**Kick-off: AC servo motor for machine tool feed axes**

Our customer makes engines, runs its own machining lines and repairs them itself. It needs 3,000 motors a year to refit its feed axes. Amplifiers, cables and machine mounts stay.

**Duty**
- 10.4 N m continuously at standstill, 36 N m for up to a second, 2,000 rpm top speed
- 1,000 N across the middle of the shaft end and 300 N along it, either way; 20,000 hours of bearing life at full speed under both
- Workshop air up to 40 °C, no fan or coolant; the motor bolts to heavy iron
- IP65 against cutting fluid; a gearbox may put oil against the shaft

**Given interfaces**
- Flange FF165: pilot 130 j6, 3.5 high, four M10 bolts on a 165 circle. Some machines instead use four M8 screws on a 130 circle, driven from their side.
- Plain shaft end 24 k6 x 50, M8 centre thread
- Amplifier: 300 V DC bus. It switches phase current in blocks from three position signals 120 electrical degrees apart, and needs a DC speed signal of 3 V per 1,000 rpm. It supplies ±15 V and reads an overheat contact.
- Power plug: MIL-C-5015 shell 22, eight pins, arriving from the shaft end. Signal plug: M23, twelve pins.

**Room and mass**
- 440 mm behind the flange face, 80 mm from the axis to the sides and below, 140 mm above
- 28 kg at most, for two fitters

**Repair**
- Feedback replaceable with the motor on its axis
- Shaft seal replaceable without opening the motor

We and our suppliers cover sheet metal, winding, moulding, machining, foundry work, presswork, electronics, heat treatment, extrusion and painting. Our lathes take work up to 300 mm long; mills and grinders take longer.

The designer's answer:

## What the axis asks of the shaft and the winding

The bearings will sit 22 and 305.5 mm behind the flange face, and the 1,000 N acts 25 mm in front of it. The front bearing carries 1,000 x 330.5 / 283.5 = 1,166 N, the rear one 166 N. Peak torque and side load are small for a 24 mm shaft, about 14 MPa in torsion and 20 MPa in bending at its relief groove, so the standard sizes set its diameter. The hard problems are continuous torque without a fan, and feedback that fitters can reach.

## Choices that shape the motor

| Question | Chosen | Alternative | Why it loses |
|---|---|---|---|
| Magnets | Ferrite arcs, 225 mm stack | Rare-earth at 0.6 T, about 100 mm stack | Each 4 mm tooth would carry 0.6 x 13.3 / 4 = 2.0 T. Doubling the teeth takes a third of the slot, and the room allows the long stack |
| Housing | Cross-shaped extrusion with grooves | Round tube of 136 mm, with the same room for the mounting bolts | About 0.13 m² of outside surface against 0.19, and no flat for the power connection |
| Speed signal | Brushless tacho, switched by Hall latches | Brushed DC tacho | Its brushes wear and need attention |
| Rear end | Bearing shield with a separate cover | One deep cap | Opening it for the feedback would disturb the rear bearing |
| Shaft | Two pieces, brazed, then ground together | One piece | It would be 410 mm long; our lathes take 300 |

## Torque from ferrite

Six poles and 18 slots give one slot per pole and phase. Eighteen coils of 16 turns lie in two layers, so each slot holds 32 conductors. I estimate a gap field of 0.31 T cold and 0.264 T at 95 °C; both need testing.

- Torque per ampere, hot: 12 live slots x 32 x 0.264 T x 0.225 m x 0.038 m = 0.87 N m. So 12 A holds 10.4 N m and 42 A gives 36 N m.
- Voltage at 2,000 rpm, cold: 0.87 x 0.31 / 0.264 x 209 rad/s = 213 V, under the 300 V bus.
- Loss at 12 A, with an estimated 1.38 ohm hot: 12² x 1.38 = 200 W.
- One second at 42 A, at standstill: 2,430 J into the 2.4 kg of copper in the two live phases, about 2.6 K.

The stack is skewed by one slot pitch. The magnets stand on a core of 58 mm under a 0.4 mm glass bandage, which leaves 0.6 mm to the 76 mm stator bore. At full speed 1.62 kg of magnets puts only about 4 MPa into the bandage.

## Getting 200 W out

The stator is shrunk into the aluminium housing for contact all round. At 120.18 mm in a 120.0 bore it has 0.18 mm of interference. Aluminium grows more than steel, and I estimate that 0.10 mm remains at rated load, but only 0.02 on the loosest pair. So a 4 mm dowel also keys the stack. If it alone took 36 N m, it would see 600 N, or 48 MPa in shear. A second dowel behind the stack stops it from creeping back.

With the housing at 85 °C in 40 °C air, 0.19 m² at 12 W/m²K sheds about 100 W. The rest must leave through the ends, mostly the flange into the machine. The continuous rating therefore depends on the iron mount.

## Holding the rotor while the housing grows

Between the bearings, aluminium outgrows steel by about 0.2 mm over 65 K. The front 6206 is therefore fixed: a keeper plate clamps its outer ring, and a collar and circlip hold the inner one. The rear 6205 slides in its seat against a 100 N wave washer. Both bearing hubs reach inside the winding heads, which saves length.

With 1,200 N radial, including rotor weight, and 400 N axial, the front bearing's equivalent load is 0.56 x 1,200 + 1.85 x 400 = 1.41 kN. Then (19.5 / 1.41)³ million turns is about 22,000 h at 2,000 rpm.

The shaft joint lies 245 mm behind the flange face. Only the last 31.5 mm of core drives through it: 36 x 31.5 / 225 = 5 N m. The 22 mm spigot is 25 mm long, so this torque puts about 0.3 MPa into the braze; the 25 N m of bending allowed for there adds about 2.6 MPa. All seats are ground afterwards between the end centres, so they share one axis.

## Feedback that comes out from behind

A keyed hub carries two six-pole rings, one for the tacho and one for three Hall latches set 40° apart, which is 120 electrical degrees. The latches commutate the motor and also select the tacho phases that form the DC speed signal. The tacho should give about 2.6 V per 1,000 rpm; a trimmer is to set 3 V. Trimmer and latches aren't in the model yet.

The tacho stator turns in a bored pilot. Curved slots allow 10° each way, one commutation step in all. The area may reach 100 °C, so its electronics are rated for 125 °C.

## Pieces, materials and processes

| Piece | Material | Process and what it asks |
|---|---|---|
| Housing | 6063-T6 | Extruded: one section throughout; bored and honed |
| Front flange, rear shield | A356 | Gravity die cast: 2° draft on most walls, turned on both sides |
| Feedback cover, power elbow | A380 | Pressure die cast: thin walls, draft, slides for the elbow |
| Stator and tacho laminations | M400-50A, 0.5 mm | Progressive die |
| Rotor lamination | DC01, 2.5 mm | Progressive die; steady flux permits thick sheet |
| Shaft, tail shaft | C45 | Turned, brazed, keyways milled, ground |
| End plates; securing rings | 6061-T6; stainless 304 | Turned from tube |
| Bearing keeper | S355 | Laser cut, zinc plated |
| Tacho hub | 11SMnPb30 | Turned, keyway broached |
| Elbow gasket | FKM | Die cut |
| Nameplate | 5052-H32 | Laser cut |
| Feedback board | FR4 | Etched and populated |

Bearings, seals, magnets, receptacles, wire, insulation and fasteners are bought. 3,000 motors a year take 1.35 million stator sheets; press and winding capacity must be worked out.

## Leads and sealing

The power receptacle faces the shaft end from a cast elbow. Leads of 1.5 mm² drop through a sleeved slot straight to the rear winding head. Earth ends on a lug on the elbow's bare seat. Three thermal switches in series, one per phase, open at 135 °C. The signal loom plugs into the board.

O-rings close the flange, shield and cover. Gaskets close the elbow and receptacles. The lip seal opens outward, toward gearbox oil.

## Order of assembly and repair

1. Wind and impregnate the stator. Heat the housing to 180 °C, lower the stator onto its shoulder and press in the dowels.
2. Build the rotor, press on the flange with its bearing, and fit the circlip through the seal bore.
3. Slide in the rotor; fit the wave washer, rear shield and shaft seal.
4. Fit the elbow and receptacles, then the feedback, and time it against the motor's voltage. Close the cover.

The seal comes out from the front. Four M4 screws free the cover, with the motor still on its axis. Timing a new unit puts the fitter's hands beside the turning clamp nut, on an axis that could be driven or drop. Before release, the repair instructions must call for the power plug off, the motor cooled from its 85 °C, a hanging axis propped, and the shaft uncoupled and turned by hand, and the method must be tried on an axis. The model still lacks these precautions. Changing the front bearing means drawing the rotor.

## Check against the brief

| Target | Verdict |
|---|---|
| 10.4 N m continuous | To be tested, on an iron mount |
| 36 N m for a second | 42 A by calculation; magnet strength after a cold peak to be tested |
| 2,000 rpm on 300 V | Met by calculation: 213 V cold |
| Shaft loads, 20,000 h | About 22,000 h in fatigue; grease life near 85 °C to be worked out for a named grease, then tested |
| Flange, both bolt patterns, shaft end | Sizes met: pilot 130 x 3.5, 11 mm holes on 165, M8 on 130, end 24 x 50 with M8; the j6 and k6 limits must go on the drawings |
| Amplifier signals, overheat contact | Overheat contact provided; the board's circuit isn't drawn yet, so its position and speed signals are to be tested |
| Plugs and power cable direction | Met: shell 22 with 8 pins faces the shaft end, M23 has 12; the cables' pin assignment must be asked of the customer |
| IP65, gearbox oil | To be tested, above all at the shaft lip |
| 440 / 80 / 140 mm | Met for the motor itself: 400 / 70 / 124 mm; room for the signal plug and its cable to be checked on the machine |
| 28 kg | Met: 23 kg specified; the sum of the pieces may come nearly 2 kg higher. An iron housing would add 7 kg and miss |
| Feedback replaced on the axis | Access met; the new unit must be timed with the shaft turning, which is to be tried on an axis. Whether a shaft in a gearbox can be uncoupled with the motor in place is to be checked |
| Seal replaced without opening | Met: its 52 mm bore opens to the front |

The weak spots still open are the small grip of the loosest shrink fit, which needs a narrower band on the stack's diameter if it slips hot; the brazed joint that our lathes force, to be proved in fatigue; and electronics within 25 K of their rating, whose temperature must be measured.

design.py (build123d, millimetres) builds the pieces and their assembly, and ends with product, the parts list, where each made piece names the folder of its shop programs. Its other words: bodies: what moves as one, the first standing still; joins: how the copies of a body hold; joints: a tree, each at 0 in the pose drawn; cables: drawn only; order: each copy with the way it comes from, and how far; show: about six seconds of the product at work; stands: false if it is held, hung or bolted down; mounted: what a wall, door or bench holds; part_of: the larger machine; yearly: how many are made in a year; spec: the ratings, loads, sizes and flows of such a product; drives: what moves each axis; tools: tool points with their payload; tolerances: datums, sizes and fits that matter, by piece. Part 1 of 2:

FILE: design.py
"""Permanent-magnet AC servo motor: 10.4 N m, 2000 rpm, flange FF165, brushless tacho and Hall commutation.

The motor's own frame has Z on the shaft, running backward from the flange face, and Y up.
A name that ends in _Z is a distance behind the flange face; angles run from X toward Y.
"""
from math import cos, radians, sin, sqrt, tan

from build123d import *


# Front flange: FF165 to IEC 60072
FLANGE_W, FLANGE_T, FLANGE_R, FLANGE_DRAFT = 140, 17, 11, 1
PILOT_D, PILOT_H = 130, 3.5
MOUNT_PCD, MOUNT_D = 165, 11
INNER_THREAD, INNER_DEPTH, INNER_RELIEF_D = 8, 10, 14
TIE_PCD, TIE_THREAD, TIE_DEPTH, TIE_LENGTH = 142.5, 6, 14, 20
TIE_ANGLES = [quarter + angle for quarter in range(0, 360, 90) for angle in (30, 60)]
TIE_BORE_D, TIE_BORE_DEPTH, TIE_RELIEF_D = 14, 8.5, 22
RECESS_D, RECESS_Z, RECESS_R = 105, 8, 4
JAW_ANGLES, JAW_ARC, JAW_DEPTH = (0, 120, 240), 22, 1  # cast seats for a chuck's jaws in the wall of the recess
BOSS_D, BOSS_Z = 57, 4
WEB_BORE, HUB_D, WALL_T = 44, 77, 6
RIBS, RIB_T, RIB_H, REAR_RIB_H = 6, 4, 7, 4
PIN_HOLE_PCD, PIN_HOLE_ANGLES, PIN_HOLE_D = 68, (60, 180, 300), 3.3
PIN_HOLE_DEPTH = 5  # blind, so that nothing passes the shaft seal
KEEPER_PCD, KEEPER_ANGLES, KEEPER_THREAD = 69, (0, 120, 240), 3
KEEPER_BORE, KEEPER_T, KEEPER_DEPTH, KEEPER_NIP = 56, 2, 8, 0.2  # the bearing stands out of its seat by the nip, so that the narrowest ring is still clamped
CAST_STOCK, CAST_DRAFT, CAST_R = 1.5, 2, 3  # gravity die castings
DIE_STOCK, DIE_DRAFT, PIN_DRAFT = 0.6, 1, 3  # pressure die castings

# Housing
HOUSING_W, HOUSING_END_Z, FACE_W, CORNER_R = 139, 311, 90, 11
BAND_W, GROOVES, GROOVE_W, GROOVE_PITCH, GROOVE_DEPTH, GROOVE_R = 56, 3, 3.6, 5.7, 3, 0.8
BORE_D, EXTRUDED_BORE, LEAD_IN = 120, 118, 0.6
FOOT_SEAT_DEPTH, FOOT_SEAT_PLAY, FOOT_SEAT_R = 0.5, 0.4, 3.2  # a milled, unpainted seat locates the elbow, and bears its gasket and the earth lug
LEAD_SLOT_W, LEAD_SLOT_L, LEAD_SLOT_R, LEAD_SLOT_Z = 14, 11, 3.5, 294.5
SLEEVE_T, SLEEVE_LAP = 0.5, 1  # a sleeve lines the slot and laps both its edges
EARTH_Z, EARTH_THREAD, LUG_T = 283.5, 4, 0.8
PLATE_W, PLATE_L, PLATE_T, PLATE_R, PLATE_X, PLATE_Z = 40, 75, 0.5, 1, 5, 69.5
RIVET_D, RIVET_L, RIVET_PITCH, RIVET_HOLE = 2, 5, 70, 2.3

# The three spigots share one O-ring; the cover's is the easier fit and squeezes it by 17%
SPIGOT_D, SPIGOT_L, SPIGOT_BORE = BORE_D - 0.04, 7, 110
COVER_BORE, COVER_SPIGOT_D = 120.3, 120.1
ORING_D, ORING_CORD, ORING_GROOVE_W = 117, 2, 2.8

# Bought bearings and seal: bore, outside, width
FRONT_BEARING, FRONT_BEARING_Z = (30, 62, 16), 14  # 6206-2RS C3, fixed
REAR_BEARING, REAR_BEARING_Z = (25, 52, 15), 298  # 6205-2RS, floating
SEAL = (30, 52, 7)  # DIN 3760 A
CIRCLIP_T, CIRCLIP_GROOVE_D, CIRCLIP_GROOVE_W = 1.5, 28.6, 1.6  # DIN 471
WAVE_OD, WAVE_ID, WAVE_T, WAVE_H, WAVE_FREE = 51.6, 43.5, 0.6, 2.4, 4.8

# Stator
SHEET_T, SHEETS, STACK_Z = 0.5, 450, 51.5
STACK_L = SHEETS * SHEET_T
STACK_END_Z = STACK_Z + STACK_L
SHRINK_FIT, STATOR_BAND = 0.18, 0.11  # the housing goes on at 180 C, and still grips the smallest stack at rated load
STATOR_D, STATOR_BORE = BORE_D + SHRINK_FIT, 76
SLOTS, POLES, TOOTH_W, SLOT_MOUTH = 18, 6, 4, 2.6
SLOT_R0, SLOT_R1 = 39.4, 53.5
SLOT_PITCH, POLE_PITCH = 360 / SLOTS, 360 / POLES
SKEW = SLOT_PITCH / STACK_L  # degrees a millimetre: one slot pitch over the stack
FIRST_SLOT = 70  # the angle of the first slot at the front of the stack; at its middle, a tooth then lies in line with each Hall latch

# Two dowels under the elbow: one keys the stack by the groove in its rim, the other stands behind it
DOWEL_D, DOWEL_L = 4, 10  # ISO 2338, m6
DOWEL_HOLE = 3.98  # reamed under size, so that the pins stay tight in the hot housing
KEY_PIN_Z, STOP_PIN_X, STOP_PIN_Y = 273, -5.5, 58.3
STOP_PIN_PLAY = SHEET_T  # the stack is built to its length within one sheet
RIM_GROOVE_W, RIM_GROOVE_R = 4.15, 57.5
RIM_GROOVE_ANGLE = 90 - FIRST_SLOT - (KEY_PIN_Z - STACK_Z) * SKEW
STATOR_PINS = [(0, RIM_GROOVE_R, KEY_PIN_Z), (STOP_PIN_X, STOP_PIN_Y, STACK_END_Z + STOP_PIN_PLAY + DOWEL_D / 2)]  # their tips

# Winding: 3 mm or more from the wire to earthed metal, through air and along liners and wedges (IEC 60664, 300 V)
RESIN, LINER_T, CUFF, WEDGE_T = 0.04, 0.25, 3, 1.1
LAYER_R, SEPARATOR_T = 47.5, 0.3
COIL_R0, COIL_R1 = SLOT_R0 + LINER_T + WEDGE_T + 3 * RESIN, SLOT_R1 - LINER_T - 2 * RESIN
HEAD_STRAIGHT, HEAD_LEAN, HEAD_NOSE, NOSE_R = 3.5, 17, 4.5, 4
HEAD_L = HEAD_STRAIGHT + HEAD_LEAN + HEAD_NOSE
HEAD_R0, HEAD_R1 = 42, 55.5  # the heads are pressed to these radii; square to the wire a coil has 57 mm2 there, for 39 mm2 of enamelled wire
HEAD_LAYER_R = (HEAD_R0 + HEAD_R1) / 2
HEAD_ARC, NOSE_ARC, PAPER_ARC = 18.8, 15.4, 0.6  # of a slot pitch: a coil in the head, its nose, and the paper between two coils
TAPE_W, TAPE_T = 15, 0.4
SWITCH_COILS, SWITCH_W, SWITCH_L, SWITCH_T = (3, 4, 5), 4.2, 10, 2.4  # one coil of each phase has a thermostat beside its rear nose
SWITCH_R = HEAD_R0 + 1 + SWITCH_L / 2

# Rotor
CORE_D, CORE_BORE, NIB_W, NIB_H = 58, 34, 2.6, 1.2
BOND_PLAY = 0.2  # the core is centred in a fixture and bonded to its seat
CORE_SHEET_T = 2.5  # the rotor's flux is steady, so its sheets can be thick
CORE_SHEETS = round(STACK_L / CORE_SHEET_T)
DRIVE_KEY_W, DRIVE_KEY_DEPTH, KEYWAY_RUN_OUT = 8, 1.5, 4
MAGNET_D, MAGNET_ARC, MAGNET_ROWS, MAGNET_GAP = 74, 54, 5, 0.2
MAGNET_PITCH = STACK_L / MAGNET_ROWS
MAGNET_L = MAGNET_PITCH - MAGNET_GAP
BANDAGE_T, BANDAGE_SHORT = 0.4, 0.6
END_L, END_WEB, END_LAND, END_RIM_D, END_RECESS_D = 10, 6, 2, 71, 64
RING_D, RING_L, RING_LIP, RING_BORE = 74.4, 7, 1, 66

# Shaft: end 24 k6 x 50 to IEC 60072, centre thread to DIN 332
TIP_D, TIP_L, TIP_CHAMFER, RELIEF_D, RELIEF_W = 24, 50, 1, 23.4, 3
TIP_THREAD, TIP_DEPTH, TIP_SEAT_D, TIP_SEAT_DEPTH = 8, 19, 13.5, 2
TIP_CENTRE_D, CENTRE_ANGLE = 11, 60  # the centre for grinding lies in the floor of the recess, under the screw's head
BEARING_FIT, SLIDE_FIT, GLUE_FIT = 0.01, 0.03, 0.1
SEAT_D = CORE_BORE - GLUE_FIT
COLLAR_D, SHOULDER_D, NECK_D, STUB_D = 38, 30, 20, 12
STUB_THREAD, STUB_PITCH, STUB_RELIEF_D, SHAFT_END_Z, CENTRE_DEPTH = 10, 1, 8.4, 360, 2.8
KEY_W, KEY_L, KEY_DEPTH, KEYWAY_DEPTH = 4, 10, 2.5, 1.8  # DIN 6885 A
COLLAR_Z = FRONT_BEARING_Z + FRONT_BEARING[2]
SEAT_Z, SEAT_END_Z = STACK_Z - END_WEB, STACK_END_Z + END_WEB + 2
NECK_Z = REAR_BEARING_Z + REAR_BEARING[2] + 1
# The lathe takes 300, so a tail is copper-brazed into the bare shaft, where it will bear 5 N m of torque and 25 N m of bending.
# Keyways, hardening and the grinding of all seats between the two end centres follow, as on a shaft of one piece
JOINT_Z, JOINT_D, JOINT_L, JOINT_PLAY = 245, 22, 25, 0.06
JOINT_ROOM, VENT_D = 4, 3  # the room behind the spigot holds the ring of filler, and is vented
VENT_Z = JOINT_Z - JOINT_L - JOINT_ROOM / 2

# Rear shield and cover
SHIELD_PLATE_Z, SEAM_Z, COVER_END_Z = HOUSING_END_Z + WALL_T, 372, 400
SEAM_D, SEAM_GAP, COVER_R = 125, 0.2, 3
CUP_BORE, COVER_T = 110, 2.8
REAR_HUB_D, REAR_HUB_Z, REAR_HUB_END_Z, REAR_WEB_BORE = 64, 297, 320, 24
REAR_SEAT_Z = REAR_BEARING_Z + REAR_BEARING[2] + WAVE_H
CUP_END_Z = SEAM_Z + SPIGOT_L
PAD_TILT, PAD_W, PAD_H, PAD_END_Z, PAD_SEAT_H = 21, 28, 64.7, 364, 63
SPOT_D, SPOT_DEPTH, REAR_TIE_LENGTH = 11, 1, 16
COVER_PCD, COVER_THREAD, COVER_DEPTH, COVER_LUG_W, COVER_SEAT_D, COVER_SEAT_DEPTH = 105, 4, 12, 9, 8, 5.5
PRY_ANGLES, PRY_L, PRY_W, PRY_DEPTH = (245, 295), 12, 6, 2  # two notches under the seam take a screwdriver that lifts the cover
PRY_R = (COVER_BORE + PRY_W) / 2
SCREW_SEAL = (7, 4.5, 1)  # bonded seal under each cover screw: outside, bore, thickness
DIAGONALS = (45, 135, 225, 315)

# Power elbow and its receptacle: MIL-C-5015 shell 22 (MS3102), thread 1 3/8-18, rear barrel 31.75 x 11.5, eight size 12 crimp pins
POWER_W, POWER_R, POWER_HOLES, POWER_FLANGE_T, POWER_Y = 41, 4, 31.8, 3, 103.5
POWER_D, POWER_BORE, POWER_L, POWER_BACK_D, POWER_BACK_L, POWER_INSERT_D = 34.9, 30, 17.5, 31.75, 11.5, 24
POWER_PIN_R, POWER_PIN_D, POWER_CUP_L = 7.7, 2.4, 15
GASKET_T, GASKET_GAP = 1, 0.8  # under the receptacles, free and squeezed
FOOT_GASKET_T, FOOT_GASKET_GAP = 2, 1.5  # under the elbow, free and squeezed
CHANNEL_W, CHANNEL_L, CHANNEL_R, GASKET_PLAY = 25, 38, 3.5, 0.6  # a cross-shaped pocket in the sole takes it, and leaves a pad under each screw
ELBOW_Z, ELBOW_FRONT, ELBOW_BACK, ELBOW_W, ELBOW_H, ELBOW_R = 285.5, 27, 7.5, 39, 54, 2.5
FOOT_T, FACE_T, SPINE_W, SPINE_BACK, SPINE_R = 7, 4.5, 23, 18.5, 6
NOTCH_W, NOTCH_X, NOTCH_KNEE, NOTCH_H = 7, 12.6, 21.5, 31.5
ROOM_W, ROOM_L, ROOM_H, BAY_W, BAY_L, BAY_Y = 16, 30, 51, 30, 12, -2
MOUTH_D, MOUTH_DEPTH, MOUTH_W, MOUTH_ARM, CORE_PIN_D, CORE_PIN_L = 32.2, 11.2, 21, 25, 2.4, 8
ELBOW_THREAD, ELBOW_SCREW_L, ELBOW_DEPTH, FACE_DEPTH = 3, 12, 7, 9
ELBOW_Y = HOUSING_W / 2 - FOOT_SEAT_DEPTH
POWER_H = POWER_Y - ELBOW_Y
POWER_Z = ELBOW_Z - ELBOW_FRONT - GASKET_GAP

# Feedback receptacle: M23 x 1, twelve pins, for a cut-out of 20
SIGNAL_Z, SIGNAL_ANGLE = 349, 90 - PAD_TILT
SIGNAL_W, SIGNAL_R, SIGNAL_HOLES, SIGNAL_FLANGE_T, SIGNAL_THREAD = 26, 3, 19.8, 2.5, 2.5
SIGNAL_D, SIGNAL_BORE, SIGNAL_L, SIGNAL_BACK_D, SIGNAL_BACK_L, SIGNAL_INSERT_D, SIGNAL_CUT_OUT = 23, 20, 15.5, 19.8, 6, 16, 20.2
SIGNAL_PIN_D, SIGNAL_CUP_L, SIGNAL_DEPTH = 1, 9, 5.5  # the screw holes are blind
SIGNAL_SEAT = PAD_SEAT_H + GASKET_GAP

# Brushless tacho and rotor position sensor
# The hub's key lies between two poles of the rotor, and the rings' pin under a north pole; so the board is timed near the middle of its slots.
TACHO_HUB_Z, TACHO_HUB_L, TACHO_SEAT_D, TACHO_COLLAR_D = 327, 18, 30, 38
TACHO_RING_D, TACHO_RING_L, POSITION_RING_L = 40, 10, 4
RING_PIN_D, RING_PIN_L, RING_PIN_R, RING_NOTCH_W, RING_NOTCH_DEPTH = 2, 8, 16.5, 2.1, 2.2  # ISO 2338, m6
TACHO_D, TACHO_BORE, TACHO_SHEETS, TACHO_Z = 78, 41.2, 16, 328
TACHO_SLOT_D, TACHO_SLOT_R0, TACHO_SLOT_R1, TACHO_MOUTH, TACHO_HEAD_L = 4.6, 21.4, 27.6, 1.4, 5.5
TACHO_CUFF = 1  # the slot liners stand out of the stack, and keep the heads off its edges
TACHO_PCD, TACHO_PILOT_D, TACHO_PILOT_L = 67, TACHO_D + 0.1, 5  # the stack turns in a pilot that is bored in three posts of the shield
POST_R, POST_L, POST_W, POST_ANGLES, POST_THREAD, POST_DEPTH = 37, 16, 10, (30, 150, 270), 3, 9
TIMING_ARC, TIMING_SLOT_W, TIMING_WINDOW_W = POLE_PITCH / 3, 3.4, 7.6
SPACER_D, SPACER_L, SPACER_ANGLES = 6, 10, (90, 210, 330)
TACHO_L = TACHO_SHEETS * SHEET_T
BOARD_Z = TACHO_Z + TACHO_L + SPACER_L
BOARD_D, BOARD_BORE, BOARD_T, BOARD_HOLE = 92, 24, 1.6, 3.2
HALL_R, HALL_ANGLES = 17.5, (50, 90, 130)  # 120 electrical degrees apart, each over a tooth of the tacho
PLUG_PITCH, PLUG_HOLE, PLUG_WAYS, HEADER_H, PLUG_H = 2, 0.8, 4, 5.6, 7.8  # Harwin Datamate L-Tek, four ways in a row
SIGNAL_PLUG, SIGNAL_ROWS = (14, 32), 2
TACHO_PLUG, TACHO_ROWS = (-14, 32), 1
TACHO_LEAD_AT, TACHO_LEAD_HOLE = (-22, 9), 5

# Shaft grooves (diameter, start, end) and keyways (width, floor above the axis, start, end)
THREAD_Z, KEY_Z = TACHO_HUB_Z + TACHO_HUB_L - 1, TACHO_HUB_Z + (TACHO_HUB_L - KEY_L) / 2
TIP_RELIEF = (RELIEF_D, -RELIEF_W, 0)
CIRCLIP_GROOVE = (CIRCLIP_GROOVE_D, FRONT_BEARING_Z - CIRCLIP_GROOVE_W, FRONT_BEARING_Z)
THREAD_RELIEF = (STUB_RELIEF_D, THREAD_Z, THREAD_Z + 2 * STUB_PITCH)
CORE_KEYWAY = (DRIVE_KEY_W, CORE_BORE / 2 - DRIVE_KEY_DEPTH, STACK_Z - DRIVE_KEY_W / 2 - 1, SEAT_END_Z + KEYWAY_RUN_OUT)
TACHO_KEYWAY = (KEY_W, STUB_D / 2 - KEY_DEPTH, KEY_Z, KEY_Z + KEY_L)

# Metric coarse threads: tap drill and clearance hole
TAP_DRILL = {2.5: 2.05, 3: 2.5, 4: 3.3, 6: 5, 8: 6.8}
CLEAR = {2.5: 2.8, 3: 3.4, 4: 4.5, 6: 6.6}
EARTH_SCREW, TACHO_SCREW, BOARD_SCREW = (EARTH_THREAD, 10, 7, 1.2), (POST_THREAD, 16, 7, 0.5), (3, 25, 7, 0.5)  # thread, length, and the captive washer's size
CHIP_ROOM = 0.5  # a blind hole is drilled this many diameters past its thread
FROM_BASE = (Align.CENTER, Align.CENTER, Align.MIN)
FROM_TOP = (Align.CENTER, Align.CENTER, Align.MAX)


def polar(r, angle):
    return r * cos(radians(angle)), r * sin(radians(angle))


def bolt_circle(pcd, angles, z=0):
    return [(*polar(pcd / 2, angle), z) for angle in angles]


def square(side):
    return [(x * side / 2, y * side / 2) for x, y in ((1, 1), (-1, 1), (-1, -1), (1, -1))]


def lean(height, draft=CAST_DRAFT):
    return height * tan(radians(draft))


def outline(*corners, plane=Plane.XZ):
    """A closed sketch through corners (u, v), or (u, v, radius) where they are rounded."""
    with BuildSketch(plane) as sketch:
        Polygon(*[corner[:2] for corner in corners], align=None)
        for u, v, radius in [corner for corner in corners if len(corner) == 3]:
            fillet(sketch.vertices().sort_by_distance((u, v, 0))[0], radius)
    return sketch.sketch


def tapped_hole(thread, depth):
    """A blind tapped hole along -Z, to be taken out of a piece."""
    with BuildPart() as hole:
        Cylinder(thread / 2, depth, align=FROM_TOP)
        Cylinder(TAP_DRILL[thread] / 2, depth + CHIP_ROOM * thread, align=FROM_TOP)
    return hole.part


def spigot_outline(z, way, d=SPIGOT_D):
    """Radius and Z along a spigot with its O-ring groove, from its root at z to its tip."""
    r, near, far = d / 2, (SPIGOT_L - ORING_GROOVE_W) / 2, (SPIGOT_L + ORING_GROOVE_W) / 2
    steps = [(r, 0), (r, near), (ORING_D / 2, near), (ORING_D / 2, far), (r, far), (r, SPIGOT_L - LEAD_IN), (r - LEAD_IN, SPIGOT_L)]
    return [(radius, z + way * along) for radius, along in steps]


def cross_outline(grooved):
    """The housing's section: four faces with a recess at each corner for the mounting bolts."""
    with BuildSketch() as cross:
        Rectangle(HOUSING_W, FACE_W)
        Rectangle(FACE_W, HOUSING_W)
        fillet(cross.vertices().sort_by_distance((0, 0, 0))[:4], CORNER_R)
        if grooved:
            with PolarLocations(HOUSING_W / 2, 4):
                with Locations(*[(0, side * ((BAND_W + GROOVE_W) / 2 + i * GROOVE_PITCH)) for side in (-1, 1) for i in range(GROOVES)]):
                    Rectangle(2 * GROOVE_DEPTH, GROOVE_W, mode=Mode.SUBTRACT)
        fillet([v for v in cross.vertices() if max(abs(v.X), abs(v.Y)) > FACE_W / 2 + CORNER_R + 1], GROOVE_R if grooved else 2 * GROOVE_R)
    return cross.sketch


def cast_ribs(z, way, r0, r1, height):
    """Radial ribs between a bearing hub and its spigot, standing on the wall at z."""
    with BuildPart() as ribs:
        with BuildSketch(Plane.XY.offset(z - way)):
            with PolarLocations((r0 + r1) / 2, RIBS, start_angle=180 / RIBS):
                Rectangle(r1 - r0 + 4, RIB_T + 2 * lean(height))
        extrude(amount=way * (height + 1), taper=CAST_DRAFT)
    return ribs.part


def screw_lug(width, root_z, top_z, draft):
    """A lug for a cover screw: round toward the axis, and running out into the wall along X."""
    reach = (BORE_D - COVER_PCD) / 2
    with BuildPart() as lug:
        for z, half in ((root_z, width / 2 + lean(abs(top_z - root_z), draft)), (top_z, width / 2)):
            with BuildSketch(Plane.XY.offset(z)):
                with BuildLine():
                    ThreePointArc((0, half), (-half, 0), (0, -half))
                    Polyline((0, -half), (reach, -half), (reach, half), (0, half))
                make_face()
        loft()
    return lug.part


# ---------------------------------------------------------------- housing and end shields
def make_housing():
    top = Plane((0, HOUSING_W / 2, 0), x_dir=(1, 0, 0), z_dir=(0, 1, 0))  # its y runs toward the flange
    with BuildPart() as housing:
        extrude(Plane.XY.offset(FLANGE_T) * cross_outline(grooved=True), amount=HOUSING_END_Z - FLANGE_T)
        r, land = BORE_D / 2, EXTRUDED_BORE / 2  # the land of extruded bore is the stator's shoulder
        revolve(outline((0, FLANGE_T), (r + LEAD_IN, FLANGE_T), (r, FLANGE_T + 2 * LEAD_IN), (r, FLANGE_T + SPIGOT_L + 1), (land, FLANGE_T + SPIGOT_L + 1), (land, STACK_Z),
                        (r, STACK_Z), (r, HOUSING_END_Z - 2 * LEAD_IN), (r + LEAD_IN, HOUSING_END_Z), (0, HOUSING_END_Z)), Axis.Z, mode=Mode.SUBTRACT)
        for z, turn in ((FLANGE_T, 180), (HOUSING_END_Z, 0)):
            with Locations(*bolt_circle(TIE_PCD, TIE_ANGLES, z)):
                add(tapped_hole(TIE_THREAD, TIE_DEPTH), rotation=(turn, 0, 0), mode=Mode.SUBTRACT)
        with Locations(top):
            with Locations(*[(PLATE_X, -PLATE_Z + side * RIVET_PITCH / 2) for side in (-1, 1)]):
                Hole(RIVET_D / 2, RIVET_L + 1)
        with BuildSketch(top):  # the elbow's seat
            with Locations((0, -ELBOW_Z)):
                RectangleRounded(POWER_W + FOOT_SEAT_PLAY, POWER_W + FOOT_SEAT_PLAY, FOOT_SEAT_R)
        extrude(amount=-FOOT_SEAT_DEPTH, mode=Mode.SUBTRACT)
        seat = top.offset(-FOOT_SEAT_DEPTH)
        with BuildSketch(seat):  # way for the motor leads
            with Locations((0, -LEAD_SLOT_Z)):
                RectangleRounded(LEAD_SLOT_W, LEAD_SLOT_L, LEAD_SLOT_R)
        extrude(amount=land - ELBOW_Y, mode=Mode.SUBTRACT)
        with Locations(seat):
            with Locations(*[(x, y - ELBOW_Z) for x, y in square(POWER_HOLES)]):
                add(tapped_hole(ELBOW_THREAD, ELBOW_DEPTH), mode=Mode.SUBTRACT)
            with Locations((0, -EARTH_Z)):
                Hole(EARTH_THREAD / 2, ELBOW_Y - land)
            with Locations(*[(x, -z) for x, _, z in STATOR_PINS]):
                CounterSinkHole(DOWEL_HOLE / 2, (DOWEL_D + LEAD_IN) / 2, ELBOW_Y - land, 90)
    return housing.part


def flange_casting():
    s, back, floor = CAST_STOCK, FLANGE_T + CAST_STOCK, RECESS_Z + WALL_T
    front, rim, hub = -PILOT_H - s, FLANGE_T + SPIGOT_L + s, COLLAR_Z - KEEPER_NIP + s
    seal, seat, web = SEAL[1] / 2 - s, FRONT_BEARING[1] / 2 - s, WEB_BORE / 2 - s
    with BuildPart() as casting:
        with BuildSketch(Plane.XY.offset(back)):
            RectangleRounded(FLANGE_W, FLANGE_W, FLANGE_R)
        extrude(amount=-back - s, taper=FLANGE_DRAFT)
        Cylinder(SPIGOT_BORE / 2 + 2, 2 * hub, mode=Mode.SUBTRACT)
        revolve(outline(
            (PILOT_D / 2 + s + lean(PILOT_H + 1), 1 - s), (PILOT_D / 2 + s, front), (RECESS_D / 2 + lean(s), front), (RECESS_D / 2 - lean(RECESS_Z + PILOT_H), RECESS_Z, RECESS_R),
            (BOSS_D / 2 + lean(RECESS_Z - BOSS_Z), RECESS_Z, CAST_R / 2), (BOSS_D / 2 - lean(s), BOSS_Z - s), (seal, BOSS_Z - s), (seal - lean(SEAL[2]), BOSS_Z + SEAL[2] - s, 1),
            (web - lean(WALL_T), BOSS_Z + SEAL[2] - s), (web, FRONT_BEARING_Z + s), (seat - lean(FRONT_BEARING[2]), FRONT_BEARING_Z + s, 1), (seat, hub),
            (HUB_D / 2, hub), (HUB_D / 2 + lean(hub - floor), floor, CAST_R), (SPIGOT_BORE / 2 - lean(rim - floor), floor, CAST_R), (SPIGOT_BORE / 2, rim),
            (BORE_D / 2 + s, rim), (BORE_D / 2 + s + lean(SPIGOT_L + 1), back - 1)), Axis.Z)
        add(cast_ribs(floor, 1, HUB_D / 2, SPIGOT_BORE / 2, RIB_H))
        jaw = RECESS_D / 2 + JAW_DEPTH
        for angle in JAW_ANGLES:
            revolve(Rot(0, 0, angle - JAW_ARC / 2) * outline((jaw + lean(s + 1), front - 1), (jaw - lean(RECESS_Z + PILOT_H), RECESS_Z, CAST_R), (HUB_D / 2, RECESS_Z), (HUB_D / 2, front - 1)),
                    Axis.Z, JAW_ARC, mode=Mode.SUBTRACT)
    return casting.part


def make_front_flange():
    far, seal, seat, hub = FLANGE_W, SEAL[1] / 2, FRONT_BEARING[1] / 2, COLLAR_Z - KEEPER_NIP
    with BuildPart() as flange:
        add(flange_casting())
        # Mounting face and pilot; joint face and spigot; seal bore and bearing seat
        revolve(outline((far, 0), (PILOT_D / 2, 0), (PILOT_D / 2, LEAD_IN - PILOT_H), (PILOT_D / 2 - LEAD_IN, -PILOT_H), (RECESS_D / 2 + LEAD_IN, -PILOT_H),
                        (RECESS_D / 2 - LEAD_IN, 2 * LEAD_IN - PILOT_H), (0, 2 * LEAD_IN - PILOT_H), (0, -far), (far, -far)), Axis.Z, mode=Mode.SUBTRACT)
        chamfer(flange.faces().filter_by(Plane.XY).filter_by_position(Axis.Z, -0.1, 0.1)[0].outer_wire().edges(), LEAD_IN)
        revolve(outline((far, FLANGE_T), *spigot_outline(FLANGE_T, 1), (SPIGOT_BORE / 2 - 2, FLANGE_T + SPIGOT_L), (SPIGOT_BORE / 2 - 2, far), (far, far)), Axis.Z, mode=Mode.SUBTRACT)
        revolve(outline((0, 0), (BOSS_D / 2 + 2, 0), (BOSS_D / 2 + 2, BOSS_Z), (seal + LEAD_IN / 2, BOSS_Z), (seal, BOSS_Z + LEAD_IN), (seal, BOSS_Z + SEAL[2]), (WEB_BORE / 2, BOSS_Z + SEAL[2]),
                        (WEB_BORE / 2, FRONT_BEARING_Z), (seat, FRONT_BEARING_Z), (seat, hub - LEAD_IN), (seat + LEAD_IN / 2, hub), (HUB_D / 2 + 2, hub), (HUB_D / 2 + 2, far), (0, far)), Axis.Z, mode=Mode.SUBTRACT)
        with Locations(*bolt_circle(MOUNT_PCD, DIAGONALS)):
            Hole(MOUNT_D / 2)
            Cone((MOUNT_D + LEAD_IN) / 2, MOUNT_D / 2, LEAD_IN / 2, align=FROM_BASE, mode=Mode.SUBTRACT)
        with Locations(*bolt_circle(TIE_PCD, TIE_ANGLES)):
            Hole(CLEAR[TIE_THREAD] / 2)
            Cylinder(TIE_BORE_D / 2, TIE_BORE_DEPTH, align=FROM_BASE, mode=Mode.SUBTRACT)
            Cylinder(TIE_RELIEF_D / 2, PILOT_H, align=FROM_TOP, mode=Mode.SUBTRACT)
        with Locations(*bolt_circle(PILOT_D, DIAGONALS)):
            add(tapped_hole(INNER_THREAD, INNER_DEPTH), rotation=(180, 0, 0), mode=Mode.SUBTRACT)
            Cylinder(INNER_RELIEF_D / 2, PILOT_H, align=FROM_TOP, mode=Mode.SUBTRACT)
        with Locations(*bolt_circle(PIN_HOLE_PCD, PIN_HOLE_ANGLES, RECESS_Z + PIN_HOLE_DEPTH)):
            Cylinder(PIN_HOLE_D / 2, RECESS_Z, align=FROM_TOP, mode=Mode.SUBTRACT)
        with Locations(*bolt_circle(KEEPER_PCD, KEEPER_ANGLES, hub)):
            add(tapped_hole(KEEPER_THREAD, KEEPER_DEPTH), mode=Mode.SUBTRACT)
    return flange.part


def make_bearing_keeper():
    with BuildPart() as keeper:
        with BuildSketch():
            Circle(HUB_D / 2)
            Circle(KEEPER_BORE / 2, mode=Mode.SUBTRACT)
            with Locations(*bolt_circle(KEEPER_PCD, KEEPER_ANGLES)):
                Circle(CLEAR[KEEPER_THREAD] / 2, mode=Mode.SUBTRACT)
        extrude(amount=KEEPER_T)
    return keeper.part


def radial_plane(angle, r, z):
    """A plane that faces outward at that angle; its y runs toward the flange."""
    return Plane((*polar(r, angle), z), x_dir=(*polar(1, angle - 90), 0), z_dir=(*polar(1, angle), 0))


def shield_casting():
    s, face, wall = CAST_STOCK, HOUSING_END_Z, SHIELD_PLATE_Z
    rim, hub, end, seat = face - SPIGOT_L - s, REAR_HUB_Z - s, CUP_END_Z + s, REAR_BEARING[1] / 2 - s
    root, inside, web = SEAM_D / 2 + lean(SEAM_Z - wall), CUP_BORE / 2 - lean(end - wall, DIE_DRAFT), REAR_WEB_BORE / 2 - s
    with BuildPart() as casting:
        extrude(Plane.XY.offset(face - s) * cross_outline(grooved=False), amount=WALL_T + s, taper=CAST_DRAFT)
        for angle in (SIGNAL_ANGLE, 180 - SIGNAL_ANGLE):  # pads for the feedback receptacle and for an optional encoder's
            with BuildSketch(Plane.XY.offset(wall - 1)):
                with Locations(Rot(0, 0, angle) * Pos(PAD_H - 4, 0)):
                    Rectangle(8, PAD_W + 2 * lean(PAD_END_Z - wall, DIE_DRAFT))
            extrude(amount=PAD_END_Z - wall + 1, taper=DIE_DRAFT)
        with Locations((0, 0, wall)):
            Cylinder(CUP_BORE / 2 + 1, 2 * (end - wall), mode=Mode.SUBTRACT)
        revolve(outline(
            (BORE_D / 2 + s + lean(SPIGOT_L + 1), face - s + 1), (BORE_D / 2 + s, rim), (SPIGOT_BORE / 2, rim), (SPIGOT_BORE / 2 - lean(face - rim), face, CAST_R),
            (REAR_HUB_D / 2 + lean(face - hub), face, CAST_R), (REAR_HUB_D / 2, hub), (seat, hub), (seat - lean(REAR_SEAT_Z - REAR_HUB_Z), REAR_SEAT_Z - s, 1),
            (web - lean(WALL_T), REAR_SEAT_Z - s), (web, REAR_HUB_END_Z), (REAR_HUB_D / 2 - 3, REAR_HUB_END_Z), (REAR_HUB_D / 2 + 2, wall),
            (inside, wall, CAST_R), (CUP_BORE / 2, end), (SEAM_D / 2 - lean(end - SEAM_Z), end), (root, wall, CAST_R / 2), (root + 2, wall), (root + 2, face - s + 1)), Axis.Z)
        add(cast_ribs(face, -1, REAR_HUB_D / 2, SPIGOT_BORE / 2, REAR_RIB_H))
        with BuildSketch(Plane.XY.offset(wall - 1)):  # posts for the tacho stator
            with PolarLocations(POST_R, len(POST_ANGLES), start_angle=POST_ANGLES[0]):
                SlotOverall(POST_L + 2 * lean(TACHO_Z - wall), POST_W + 2 * lean(TACHO_Z - wall))
        extrude(amount=TACHO_Z + TACHO_PILOT_L + s - wall + 1, taper=CAST_DRAFT)
        with PolarLocations(COVER_PCD / 2, 4, start_angle=DIAGONALS[0]):
            add(screw_lug(COVER_LUG_W, wall - 1, end, DIE_DRAFT))
    return casting.part


def tacho_pilot_outline():
    """Radius and Z along the posts: their ends, the lead-in, the pilot and the shoulder on which the stack is clamped."""
    r, top = TACHO_PILOT_D / 2, TACHO_Z + TACHO_PILOT_L
    return [(POST_R + POST_L / 2 + 1, top), (r + LEAD_IN, top), (r, top - LEAD_IN), (r, TACHO_Z), (POST_R - POST_L / 2 - 1, TACHO_Z)]


def make_rear_shield():
    far, face, seat = FLANGE_W, HOUSING_END_Z, REAR_BEARING[1] / 2 + BEARING_FIT
    pad = radial_plane(SIGNAL_ANGLE, PAD_SEAT_H, SIGNAL_Z)
    with BuildPart() as shield:
        add(shield_casting())
        # Joint face and spigot; spigot for the cover; sliding seat of the floating bearing
        revolve(outline((far, face), *spigot_outline(face, -1), (SPIGOT_BORE / 2 - 2, face - SPIGOT_L), (SPIGOT_BORE / 2 - 2, face - far), (far, face - far)), Axis.Z, mode=Mode.SUBTRACT)
        revolve(outline((far, SEAM_Z), *spigot_outline(SEAM_Z, 1, COVER_SPIGOT_D), (0, CUP_END_Z), (0, face + far), (far, face + far)), Axis.Z, mode=Mode.SUBTRACT)
        revolve(outline((0, face - far), (REAR_HUB_D / 2 + 2, face - far), (REAR_HUB_D / 2 + 2, REAR_HUB_Z), (seat + LEAD_IN, REAR_HUB_Z), (seat, REAR_HUB_Z + LEAD_IN), (seat, REAR_SEAT_Z),
                        (REAR_WEB_BORE / 2, REAR_SEAT_Z), (REAR_WEB_BORE / 2, BOARD_Z), (0, BOARD_Z)), Axis.Z, mode=Mode.SUBTRACT)
        with Locations(*bolt_circle(TIE_PCD, TIE_ANGLES, SHIELD_PLATE_Z - SPOT_DEPTH)):
            Hole(CLEAR[TIE_THREAD] / 2, WALL_T)
            Cylinder(SPOT_D / 2, WALL_T, align=FROM_BASE, mode=Mode.SUBTRACT)
        pilot = tacho_pilot_outline()
        revolve(outline(*pilot, (pilot[-1][0], BOARD_Z), (pilot[0][0], BOARD_Z)), Axis.Z, mode=Mode.SUBTRACT)
        with Locations(*bolt_circle(TACHO_PCD, POST_ANGLES, TACHO_Z)):
            add(tapped_hole(POST_THREAD, POST_DEPTH), mode=Mode.SUBTRACT)
        with BuildSketch(Plane.XY.offset(SEAM_Z)):
            with Locations(*[Rot(0, 0, angle) * Pos(PRY_R, 0) for angle in PRY_ANGLES]):
                SlotOverall(PRY_L, PRY_W, rotation=90)
        extrude(amount=-PRY_DEPTH, mode=Mode.SUBTRACT)
        with Locations(*bolt_circle(COVER_PCD, DIAGONALS, CUP_END_Z)):
            add(tapped_hole(COVER_THREAD, COVER_DEPTH), mode=Mode.SUBTRACT)
        with Locations(pad):
            Box(2 * PAD_W, 2 * (PAD_END_Z - SIGNAL_Z) + 2, CAST_R, align=FROM_BASE, mode=Mode.SUBTRACT)
            Hole(SIGNAL_CUT_OUT / 2, 2 * WALL_T)
            with Locations(*square(SIGNAL_HOLES)):
                add(tapped_hole(SIGNAL_THREAD, SIGNAL_DEPTH), mode=Mode.SUBTRACT)
    return shield.part


def cover_casting():
    rim, floor = SEAM_Z + SEAM_GAP - DIE_STOCK, COVER_END_Z - COVER_T
    mouth, lug = COVER_BORE / 2 - DIE_STOCK, CUP_END_Z - DIE_STOCK
    pin = COVER_END_Z - COVER_SEAT_DEPTH - lug
    with BuildPart() as casting:
        revolve(outline((0, COVER_END_Z), (SEAM_D / 2 - lean(COVER_END_Z - rim), COVER_END_Z, COVER_R), (SEAM_D / 2, rim), (mouth, rim),
                        (mouth - lean(floor - rim), floor, 1.5), (0, floor)), Axis.Z)
        with PolarLocations(COVER_PCD / 2, 4, start_angle=DIAGONALS[0]):
            add(screw_lug(COVER_LUG_W + 2, floor + 1, lug, CAST_DRAFT))
        with Locations(*bolt_circle(COVER_PCD, DIAGONALS, COVER_END_Z)):  # cored seats and holes for the screws
            Cone(COVER_SEAT_D / 2, COVER_SEAT_D / 2 + lean(COVER_SEAT_DEPTH, PIN_DRAFT), COVER_SEAT_DEPTH, align=FROM_TOP, mode=Mode.SUBTRACT)
            with Locations((0, 0, -COVER_SEAT_DEPTH)):
                Cone(CLEAR[COVER_THREAD] / 2 + lean(pin, PIN_DRAFT), CLEAR[COVER_THREAD] / 2, pin, align=FROM_TOP, mode=Mode.SUBTRACT)
    return casting.part


def make_feedback_cover():
    r, rim = COVER_BORE / 2, SEAM_Z + SEAM_GAP
    with BuildPart() as cover:
        add(cover_casting())
        revolve(outline((0, CUP_END_Z), (r, CUP_END_Z), (r, rim + 2 * LEAD_IN), (r + LEAD_IN, rim), (SEAM_D / 2 - LEAD_IN, rim), (SEAM_D / 2 + LEAD_IN, rim + 2 * LEAD_IN),
                        (SEAM_D, rim), (SEAM_D, rim - 5), (0, rim - 5)), Axis.Z, mode=Mode.SUBTRACT)
    return cover.part


# ---------------------------------------------------------------- power elbow: origin in the middle of its foot, Z up, Y backward
def elbow_block(width, corners, edge_r, along=None):
    """A block drafted to both sides of the parting plane X = 0, with its outer edges rounded."""
    with BuildPart() as block:
        extrude(outline(*corners, plane=Plane.YZ), amount=width / 2, both=True, taper=DIE_DRAFT)
        sides = block.faces().sort_by(Axis.X)
        edges = sides[0].edges() + sides[-1].edges()
        fillet(edges.filter_by(along) if along else edges, edge_r)
    return block.part


def room_sketch():
    with BuildSketch() as room:
        RectangleRounded(ROOM_W, ROOM_L, ELBOW_R)
        with Locations((0, BAY_Y)):
            RectangleRounded(BAY_W, BAY_L, ELBOW_R)
    return room.sketch


def elbow_room():
    """The room for the leads, drawn by a slide through the foot."""
    with BuildPart() as room:
        for width, length, y in ((ROOM_W, ROOM_L, 0), (BAY_W, BAY_L, BAY_Y)):
            with BuildSketch(Plane.XY.offset(-2 * DIE_STOCK)):
                with Locations((0, y)):
                    RectangleRounded(width, length, ELBOW_R)
            extrude(amount=ROOM_H + 2 * DIE_STOCK, taper=DIE_DRAFT)
    return room.part


def elbow_mouth():
    """The opening behind the receptacle and the leads of its screw holes, drawn by a slide from the front."""
    face, start = Plane.XZ.offset(ELBOW_FRONT + 2 * DIE_STOCK) * Pos(0, POWER_H), 2 * DIE_STOCK
    length, r, ledge = start + ELBOW_FRONT + BAY_Y - BAY_L / 2 + 2, MOUTH_D / 2 - 0.3, NOTCH_H + 2.5 - POWER_H
    with BuildPart() as mouth:
        for width, bottom, top in ((MOUTH_W, -r, ledge + 5), (2 * r, ledge, MOUTH_ARM / 2), (MOUTH_ARM, ledge + 1, r)):  # narrow between the notches, wide above them
            with BuildSketch(Plane(face)):
                with Locations((0, (bottom + top) / 2)):
                    RectangleRounded(width, top - bottom, ELBOW_R / 2)
            extrude(amount=-length, taper=DIE_DRAFT)
        with Locations(face):
            Cone(MOUTH_D / 2, MOUTH_D / 2 + lean(start + MOUTH_DEPTH), start + MOUTH_DEPTH, align=FROM_TOP)
            with Locations(*square(POWER_HOLES)):
                Cone(CORE_PIN_D / 2 - lean(CORE_PIN_L), CORE_PIN_D / 2, CORE_PIN_L, align=FROM_TOP)
    return mouth.part


def elbow_blank():
    half, face, sole, chin = POWER_W / 2, -ELBOW_FRONT - DIE_STOCK, -DIE_STOCK - lean(POWER_W / 2, DIE_DRAFT), POWER_H - POWER_W / 2
    face -= lean(half, DIE_DRAFT)
    reach = half - NOTCH_X + 1
    draft, rise = lean(reach, DIE_DRAFT), (NOTCH_H - NOTCH_KNEE) * reach / (ELBOW_W / 2 - NOTCH_X)
    with BuildPart() as blank:
        add(elbow_block(POWER_W, [(-half, sole), (half, sole), (half, FOOT_T + 0.3), (-half, FOOT_T + 0.3)], POWER_R - 1, Axis.Z))
        add(elbow_block(POWER_W, [(face, chin), (FACE_T - ELBOW_FRONT, chin), (FACE_T - ELBOW_FRONT, chin + POWER_W), (face, chin + POWER_W)], POWER_R, Axis.Y))
        add(elbow_block(ELBOW_W, [(1 - ELBOW_FRONT, chin + 1), (1.5 - half, chin + 1), (1.5 - half, 1), (ELBOW_BACK, 1), (ELBOW_BACK, ELBOW_H), (1 - ELBOW_FRONT, ELBOW_H)], ELBOW_R))
        add(elbow_block(SPINE_W, [(0, 1), (SPINE_BACK, 1), (SPINE_BACK, ELBOW_H, SPINE_R), (0, ELBOW_H)], ELBOW_R - 0.5))
        for side in (-1, 1):  # notches over the front screws; their roofs slope under the receptacle, and let in a ball-end driver that leans 20 degrees
            with BuildSketch(Plane.YZ.offset(side * NOTCH_X)):
                with Locations((-POWER_HOLES / 2, FOOT_T)):
                    Rectangle(NOTCH_W, NOTCH_KNEE - FOOT_T, align=(Align.CENTER, Align.MIN))
            with BuildSketch(Plane.YZ.offset(side * (NOTCH_X + reach))):
                with Locations((-POWER_HOLES / 2, FOOT_T - draft)):
                    Rectangle(NOTCH_W + 2 * draft, NOTCH_KNEE + rise - FOOT_T + draft, align=(Align.CENTER, Align.MIN))
            loft(mode=Mode.SUBTRACT)
    return blank.part


def channel_sketch(play=0):
    with BuildSketch() as channel:
        with PolarLocations(0, 2, angular_range=180):
            RectangleRounded(CHANNEL_W - play, CHANNEL_L - play, CHANNEL_R - play / 2)
    return channel.sketch


def make_power_elbow():
    face = Plane.XZ.offset(ELBOW_FRONT) * Pos(0, POWER_H)
    with BuildPart() as elbow:
        add(elbow_blank())
        add([elbow_room(), elbow_mouth()], mode=Mode.SUBTRACT)
        split(bisect_by=Plane.XY)
        split(bisect_by=Plane.XZ.offset(ELBOW_FRONT), keep=Keep.BOTTOM)
        extrude(channel_sketch(), amount=FOOT_GASKET_GAP, mode=Mode.SUBTRACT)
        with Locations(*[(x, y, FOOT_T + 1) for x, y in square(POWER_HOLES)]):
            Hole(CLEAR[ELBOW_THREAD] / 2, FOOT_T + 1)
        with Locations(face):
            with Locations(*square(POWER_HOLES)):
                add(tapped_hole(ELBOW_THREAD, FACE_DEPTH), mode=Mode.SUBTRACT)
    return elbow.part


def make_elbow_gasket():
    with BuildPart() as gasket:
        with BuildSketch():
            add(channel_sketch(GASKET_PLAY))
            add(room_sketch(), mode=Mode.SUBTRACT)
        extrude(amount=FOOT_GASKET_T)
    return gasket.part


def make_nameplate():
    with BuildPart() as plate:
        with BuildSketch():
            RectangleRounded(PLATE_W, PLATE_L, PLATE_R)
            with GridLocations(0, RIVET_PITCH, 1, 2):
                Circle(RIVET_HOLE / 2, mode=Mode.SUBTRACT)
        extrude(amount=PLATE_T)
    return plate.part


# ---------------------------------------------------------------- stator
def slot_sketch(r0, r1, inset=0):
    """What lies between two parallel-sided teeth and two radii, for the slot on X."""
    apex, far = (TOOTH_W / 2 + inset) / sin(radians(SLOT_PITCH / 2)), STATOR_D / 2
    with BuildSketch() as slot:
        Circle(r1)
        Circle(r0, mode=Mode.SUBTRACT)
        Polygon((apex, 0), (far, -lean(far - apex, SLOT_PITCH / 2)), (far, lean(far - apex, SLOT_PITCH / 2)), align=None, mode=Mode.INTERSECT)
    return slot.sketch


def twisted(sketch, z, angle, rise, turn):
    """The sketch, set at z and angle, swept along Z by rise while it turns about Z."""
    face = (Pos(0, 0, z) * Rot(0, 0, angle) * sketch).face()
    return Solid.extrude_linear_with_rotation(face, (0, 0, z), (0, 0, rise), turn)


def rim_groove():
    """It guides the sheets on the skewing fixture, and takes the key pin."""
    with BuildSketch() as groove:
        with Locations(Rot(0, 0, RIM_GROOVE_ANGLE) * Pos(RIM_GROOVE_R, 0)):
            RectangleRounded(STATOR_D / 2 - RIM_GROOVE_R + 0.5, RIM_GROOVE_W, SHEET_T / 2, align=(Align.MIN, Align.CENTER))
    return groove.sketch


def make_stator_lamination():
    with BuildPart() as lamination:
        with BuildSketch():
            Circle(STATOR_D / 2)
            Circle(STATOR_BORE / 2, mode=Mode.SUBTRACT)
            with PolarLocations(0, SLOTS):
                add(slot_sketch(SLOT_R0, SLOT_R1), mode=Mode.SUBTRACT)
            with PolarLocations(SLOT_R0, SLOTS):
                Rectangle(4 * (SLOT_R0 - STATOR_BORE / 2), SLOT_MOUTH, mode=Mode.SUBTRACT)
            add(rim_groove(), mode=Mode.SUBTRACT)
        extrude(amount=SHEET_T)
    return lamination.part


def through_slot(sketch):
    """The sketch along a skewed slot, standing out by a cuff at each end."""
    return twisted(sketch, -CUFF, -CUFF * SKEW, STACK_L + 2 * CUFF, (STACK_L + 2 * CUFF) * SKEW)


def make_slot_liner():
    """Its lips fold in under the wedge, as far as the slot's mouth."""
    with BuildSketch() as channel:
        add(slot_sketch(SLOT_R0 + RESIN, SLOT_R1 - RESIN, RESIN))
        add(slot_sketch(SLOT_R0 + RESIN + LINER_T, SLOT_R1 - RESIN - LINER_T, RESIN + LINER_T), mode=Mode.SUBTRACT)
        with Locations((SLOT_R0, 0)):
            Rectangle(2 * WEDGE_T, SLOT_MOUTH, mode=Mode.SUBTRACT)
    with BuildPart() as liner:
        add(through_slot(channel.sketch))
    return liner.part


def make_slot_wedge():
    with BuildPart() as wedge:
        add(through_slot(slot_sketch(COIL_R0 - RESIN - WEDGE_T, COIL_R0 - RESIN, 2 * RESIN + LINER_T)))
    return wedge.part

def sector(r0, r1, arc):
    with BuildSketch() as piece:
        Circle(r1)
        Circle(r0, mode=Mode.SUBTRACT)
        Polygon((0, 0), polar(2 * r1, -arc / 2), polar(2 * r1, arc / 2), align=None, mode=Mode.INTERSECT)
    return piece.sketch


def winding_head(arc, nose_arc):
    """From Z = 0, the outer layer leans back from angle 0 and the inner one forward from a pole before it; a nose joins them."""
    half, tip = POLE_PITCH / 2, HEAD_LEAN + HEAD_NOSE
    with BuildPart() as head:
        add(twisted(sector(HEAD_LAYER_R + SEPARATOR_T / 2, HEAD_R1, arc), 0, 0, HEAD_LEAN, -half))
        add(twisted(sector(HEAD_R0, HEAD_LAYER_R - SEPARATOR_T / 2, arc), 0, -POLE_PITCH, HEAD_LEAN, half))
        revolve(Rot(0, 0, -half - arc / 2) * outline((HEAD_R0, HEAD_LEAN), (HEAD_R1, HEAD_LEAN), (HEAD_R1, tip, NOSE_R), (HEAD_R0, tip, 1)), Axis.Z, nose_arc)
    return head.part


def head_place(z):
    return Pos(0, 0, z) * Rot(0, 0, z * SKEW)


def make_coil():
    """A diamond coil: one side in the outer layer of its slot, the other in the inner layer a pole before it."""
    side_l, head = STACK_L + 2 * HEAD_STRAIGHT, winding_head(HEAD_ARC, NOSE_ARC)
    with BuildPart() as coil:
        for r0, r1, slot in ((LAYER_R + SEPARATOR_T / 2, COIL_R1, 0), (COIL_R0, LAYER_R - SEPARATOR_T / 2, -POLE_PITCH)):
            add(twisted(slot_sketch(r0, r1, 2 * RESIN + LINER_T), -HEAD_STRAIGHT, slot - HEAD_STRAIGHT * SKEW, side_l, side_l * SKEW))
        add(head_place(-HEAD_STRAIGHT) * head.mirror(Plane.XY))  # the wires spread into the heads in one step
        add(head_place(STACK_L + HEAD_STRAIGHT) * head)
    return coil.part


def make_rear_phase_paper():
    """Aramid paper, tucked in between two neighbouring coils all through the head."""
    return winding_head(PAPER_ARC, PAPER_ARC)


def make_front_phase_paper():
    with BuildPart() as paper:
        add(make_rear_phase_paper())
        mirror(about=Plane.XY, mode=Mode.REPLACE)
    return paper.part


def sleeve(outside, bore, length, edge=0):
    with BuildPart() as part:
        with BuildSketch():
            Circle(outside / 2)
            Circle(bore / 2, mode=Mode.SUBTRACT)
        extrude(amount=length)
        if edge:
            chamfer(part.edges().filter_by(GeomType.CIRCLE), edge)
    return part.part


def make_phase_separator():
    return sleeve(2 * HEAD_LAYER_R + SEPARATOR_T - RESIN, 2 * HEAD_LAYER_R - SEPARATOR_T + RESIN, HEAD_LEAN - 1)


def make_head_tape():
    return sleeve(2 * (HEAD_R1 + TAPE_T), 2 * HEAD_R1 + RESIN, TAPE_W)


def make_head_liner():
    return sleeve(2 * HEAD_R0 - RESIN, 2 * (HEAD_R0 - LINER_T) - RESIN, HEAD_LEAN + HEAD_NOSE)


def make_thermal_switch():
    """A sleeved bimetal switch; its sensing face is Y = 0."""
    with BuildPart() as switch:
        Box(SWITCH_L, SWITCH_T, SWITCH_W, align=(Align.CENTER, Align.MIN, Align.MIN))
        fillet(switch.edges().filter_by(Axis.X), 0.5)
    return switch.part


# ---------------------------------------------------------------- rotor
def shaft_steps():
    """Diameter, start and end of each step of the shaft, from its tip."""
    return [(TIP_D + BEARING_FIT, -TIP_L, 0), (FRONT_BEARING[0] + BEARING_FIT, 0, COLLAR_Z), (COLLAR_D, COLLAR_Z, SEAT_Z), (SEAT_D, SEAT_Z, JOINT_Z)]


def tail_steps():
    """The same for the tail, from its spigot."""
    return [(JOINT_D - JOINT_PLAY, JOINT_Z - JOINT_L, JOINT_Z), (SEAT_D, JOINT_Z, SEAT_END_Z), (SHOULDER_D, SEAT_END_Z, REAR_BEARING_Z),
            (REAR_BEARING[0] + BEARING_FIT, REAR_BEARING_Z, NECK_Z), (NECK_D, NECK_Z, TACHO_HUB_Z), (STUB_D - SLIDE_FIT, TACHO_HUB_Z, THREAD_Z), (STUB_THREAD, THREAD_Z, SHAFT_END_Z)]


def stepped_outline(steps):
    """Radius and Z along a stepped shaft; each step has a lead-in on the side away from the largest."""
    corners, largest = [(0, steps[0][1])], max(steps)
    for d, start, end in steps:
        r, edge = d / 2, TIP_CHAMFER if start <= 0 else LEAD_IN
        corners += [(r - edge, start), (r, start + edge)] if start <= largest[1] else [(r, start)]
        corners += [(r, end - edge), (r - edge, end)] if start >= SEAT_Z and start >= largest[1] else [(r, end)]
    return outline(*corners, (0, steps[-1][2]))


def ring_groove(d, start, end):
    return outline((d / 2, start), (COLLAR_D, start), (COLLAR_D, end), (d / 2, end))


def keyway(width, floor, start, end):
    with BuildSketch(radial_plane(90, floor, (start + end) / 2)) as way:
        SlotOverall(end - start, width, rotation=90)
    return way.sketch


def make_shaft():
    with BuildPart() as shaft:
        revolve(stepped_outline(shaft_steps()), Axis.Z)
        for groove in (TIP_RELIEF, CIRCLIP_GROOVE):
            revolve(ring_groove(*groove), Axis.Z, mode=Mode.SUBTRACT)
        extrude(keyway(*CORE_KEYWAY), amount=COLLAR_D, mode=Mode.SUBTRACT)
        with Locations((0, 0, JOINT_Z)):
            CounterSinkHole(JOINT_D / 2, JOINT_D / 2 + LEAD_IN, JOINT_L + JOINT_ROOM, 60)
        with Locations(radial_plane(270, SEAT_D / 2, VENT_Z)):
            Hole(VENT_D / 2, SEAT_D / 2)
        with Locations(Location((0, 0, -TIP_L), (180, 0, 0))):
            Hole(TIP_SEAT_D / 2, TIP_SEAT_DEPTH)
            add(tapped_hole(TIP_THREAD, TIP_SEAT_DEPTH + TIP_DEPTH), mode=Mode.SUBTRACT)
            with Locations((0, 0, -TIP_SEAT_DEPTH)):
                CounterSinkHole(TIP_THREAD / 2, TIP_CENTRE_D / 2, TIP_DEPTH, CENTRE_ANGLE)
    return shaft.part


def make_tail_shaft():
    with BuildPart() as tail:
        revolve(stepped_outline(tail_steps()), Axis.Z)
        revolve(ring_groove(*THREAD_RELIEF), Axis.Z, mode=Mode.SUBTRACT)
        for way in (CORE_KEYWAY, TACHO_KEYWAY):
            extrude(keyway(*way), amount=COLLAR_D, mode=Mode.SUBTRACT)
        with Locations((0, 0, SHAFT_END_Z)):  # centre for grinding
            Cone(0, lean(CENTRE_DEPTH, 30), CENTRE_DEPTH, align=FROM_TOP, mode=Mode.SUBTRACT)
    return tail.part


def make_rotor_lamination():
    with BuildPart() as lamination:
        with BuildSketch():
            Circle(CORE_D / 2)
            with PolarLocations(CORE_D / 2, POLES, start_angle=POLE_PITCH / 2):  # nibs space the magnets
                Rectangle(2 * NIB_H, NIB_W)
            Circle((SEAT_D + BOND_PLAY) / 2, mode=Mode.SUBTRACT)
            with Locations((0, CORE_BORE / 2)):  # the tab drives in the shaft's keyway
                Rectangle(DRIVE_KEY_W - BOND_PLAY, 2 * (DRIVE_KEY_DEPTH - BOND_PLAY))
        extrude(amount=CORE_SHEET_T)
    return lamination.part


def make_magnet():
    with BuildPart() as magnet:
        revolve(Rot(0, 0, -MAGNET_ARC / 2) * outline((CORE_D / 2 + RESIN, 0), (MAGNET_D / 2, 0), (MAGNET_D / 2, MAGNET_L), (CORE_D / 2 + RESIN, MAGNET_L)), Axis.Z, MAGNET_ARC)
        chamfer(magnet.edges().filter_by(Axis.Z).sort_by_distance((0, 0, 0))[2:], 1)
    return magnet.part


def end_plate_outline():
    """The outside of an end plate, from the face that meets the magnets."""
    return [(MAGNET_D / 2, 0), (MAGNET_D / 2, END_LAND), (END_RIM_D / 2, END_LAND + (MAGNET_D - END_RIM_D) / 2), (END_RIM_D / 2, END_L)]


def make_end_plate():
    bore = CORE_BORE / 2
    with BuildPart() as plate:
        revolve(outline((bore + LEAD_IN, 0), *end_plate_outline(), (END_RECESS_D / 2, END_L), (END_RECESS_D / 2, END_WEB), (bore + LEAD_IN, END_WEB), (bore, END_WEB - LEAD_IN), (bore, LEAD_IN)), Axis.Z)
    return plate.part


def make_bandage():
    end = [*end_plate_outline()[1:-1], (END_RIM_D / 2, END_L - BANDAGE_SHORT)]
    inside = [(r, -z) for r, z in end[::-1]] + [(r, STACK_L + z) for r, z in end]
    with BuildPart() as bandage:
        revolve(outline(*inside, *[(r + BANDAGE_T, z) for r, z in inside[::-1]]), Axis.Z)
    return bandage.part


def make_securing_ring():
    bore = (END_RIM_D + 2 * BANDAGE_T + GLUE_FIT) / 2
    with BuildPart() as ring:
        revolve(outline((bore + LEAD_IN / 2, 0), (RING_D / 2, 0), (RING_D / 2, RING_L), (RING_BORE / 2, RING_L), (RING_BORE / 2, RING_L - RING_LIP), (bore, RING_L - RING_LIP), (bore, LEAD_IN)), Axis.Z)
    return ring.part


# ---------------------------------------------------------------- feedback unit
def tacho_hub_outline():
    seat, collar, back = TACHO_SEAT_D / 2 - RESIN, TACHO_COLLAR_D / 2, TACHO_HUB_L - POSITION_RING_L
    return [(seat - LEAD_IN, 0), (seat, LEAD_IN), (seat, TACHO_RING_L), (collar, TACHO_RING_L), (collar, back), (seat, back), (seat, TACHO_HUB_L - LEAD_IN), (seat - LEAD_IN, TACHO_HUB_L)]


def make_tacho_hub():
    with BuildPart() as hub:
        revolve(outline((STUB_D / 2, LEAD_IN), (STUB_D / 2 + LEAD_IN, 0), *tacho_hub_outline(), (STUB_D / 2, TACHO_HUB_L)), Axis.Z)
        Box(STUB_D / 2 + KEYWAY_DEPTH, KEY_W, TACHO_HUB_L, align=(Align.MIN, Align.CENTER, Align.MIN), mode=Mode.SUBTRACT)
        with Locations((0, -RING_PIN_R, TACHO_HUB_L)):
            Hole(RING_PIN_D / 2)
    return hub.part


def magnet_ring(length):
    """A blind notch in the face on Z = 0 takes the hub's pin; the ring is magnetised with a north pole at the notch, and seats one way only."""
    with BuildPart() as ring:
        add(sleeve(TACHO_RING_D, TACHO_SEAT_D, length, 0.3))
        Box(RING_PIN_R + RING_NOTCH_W / 2 + 0.2, RING_NOTCH_W, RING_NOTCH_DEPTH, align=(Align.MIN, Align.CENTER, Align.MIN), mode=Mode.SUBTRACT)
    return ring.part


def timing_slots(width):
    """Curved slots about the tacho screws, which let the feedback unit turn by one commutation step."""
    with BuildSketch() as slots:
        for angle in POST_ANGLES:
            SlotArc(Edge.make_circle(TACHO_PCD / 2, start_angle=angle - TIMING_ARC / 2, end_angle=angle + TIMING_ARC / 2), width)
    return slots.sketch


def tacho_slot(inset=0):
    with BuildSketch() as slot:
        with Locations(((TACHO_SLOT_R0 + TACHO_SLOT_R1) / 2, 0)):
            SlotOverall(TACHO_SLOT_R1 - TACHO_SLOT_R0 - 2 * inset, TACHO_SLOT_D - 2 * inset)
    return slot.sketch


def tacho_slots(inset=0):
    with BuildSketch() as slots:
        with PolarLocations(0, SLOTS):
            add(tacho_slot(inset))
    return slots.sketch
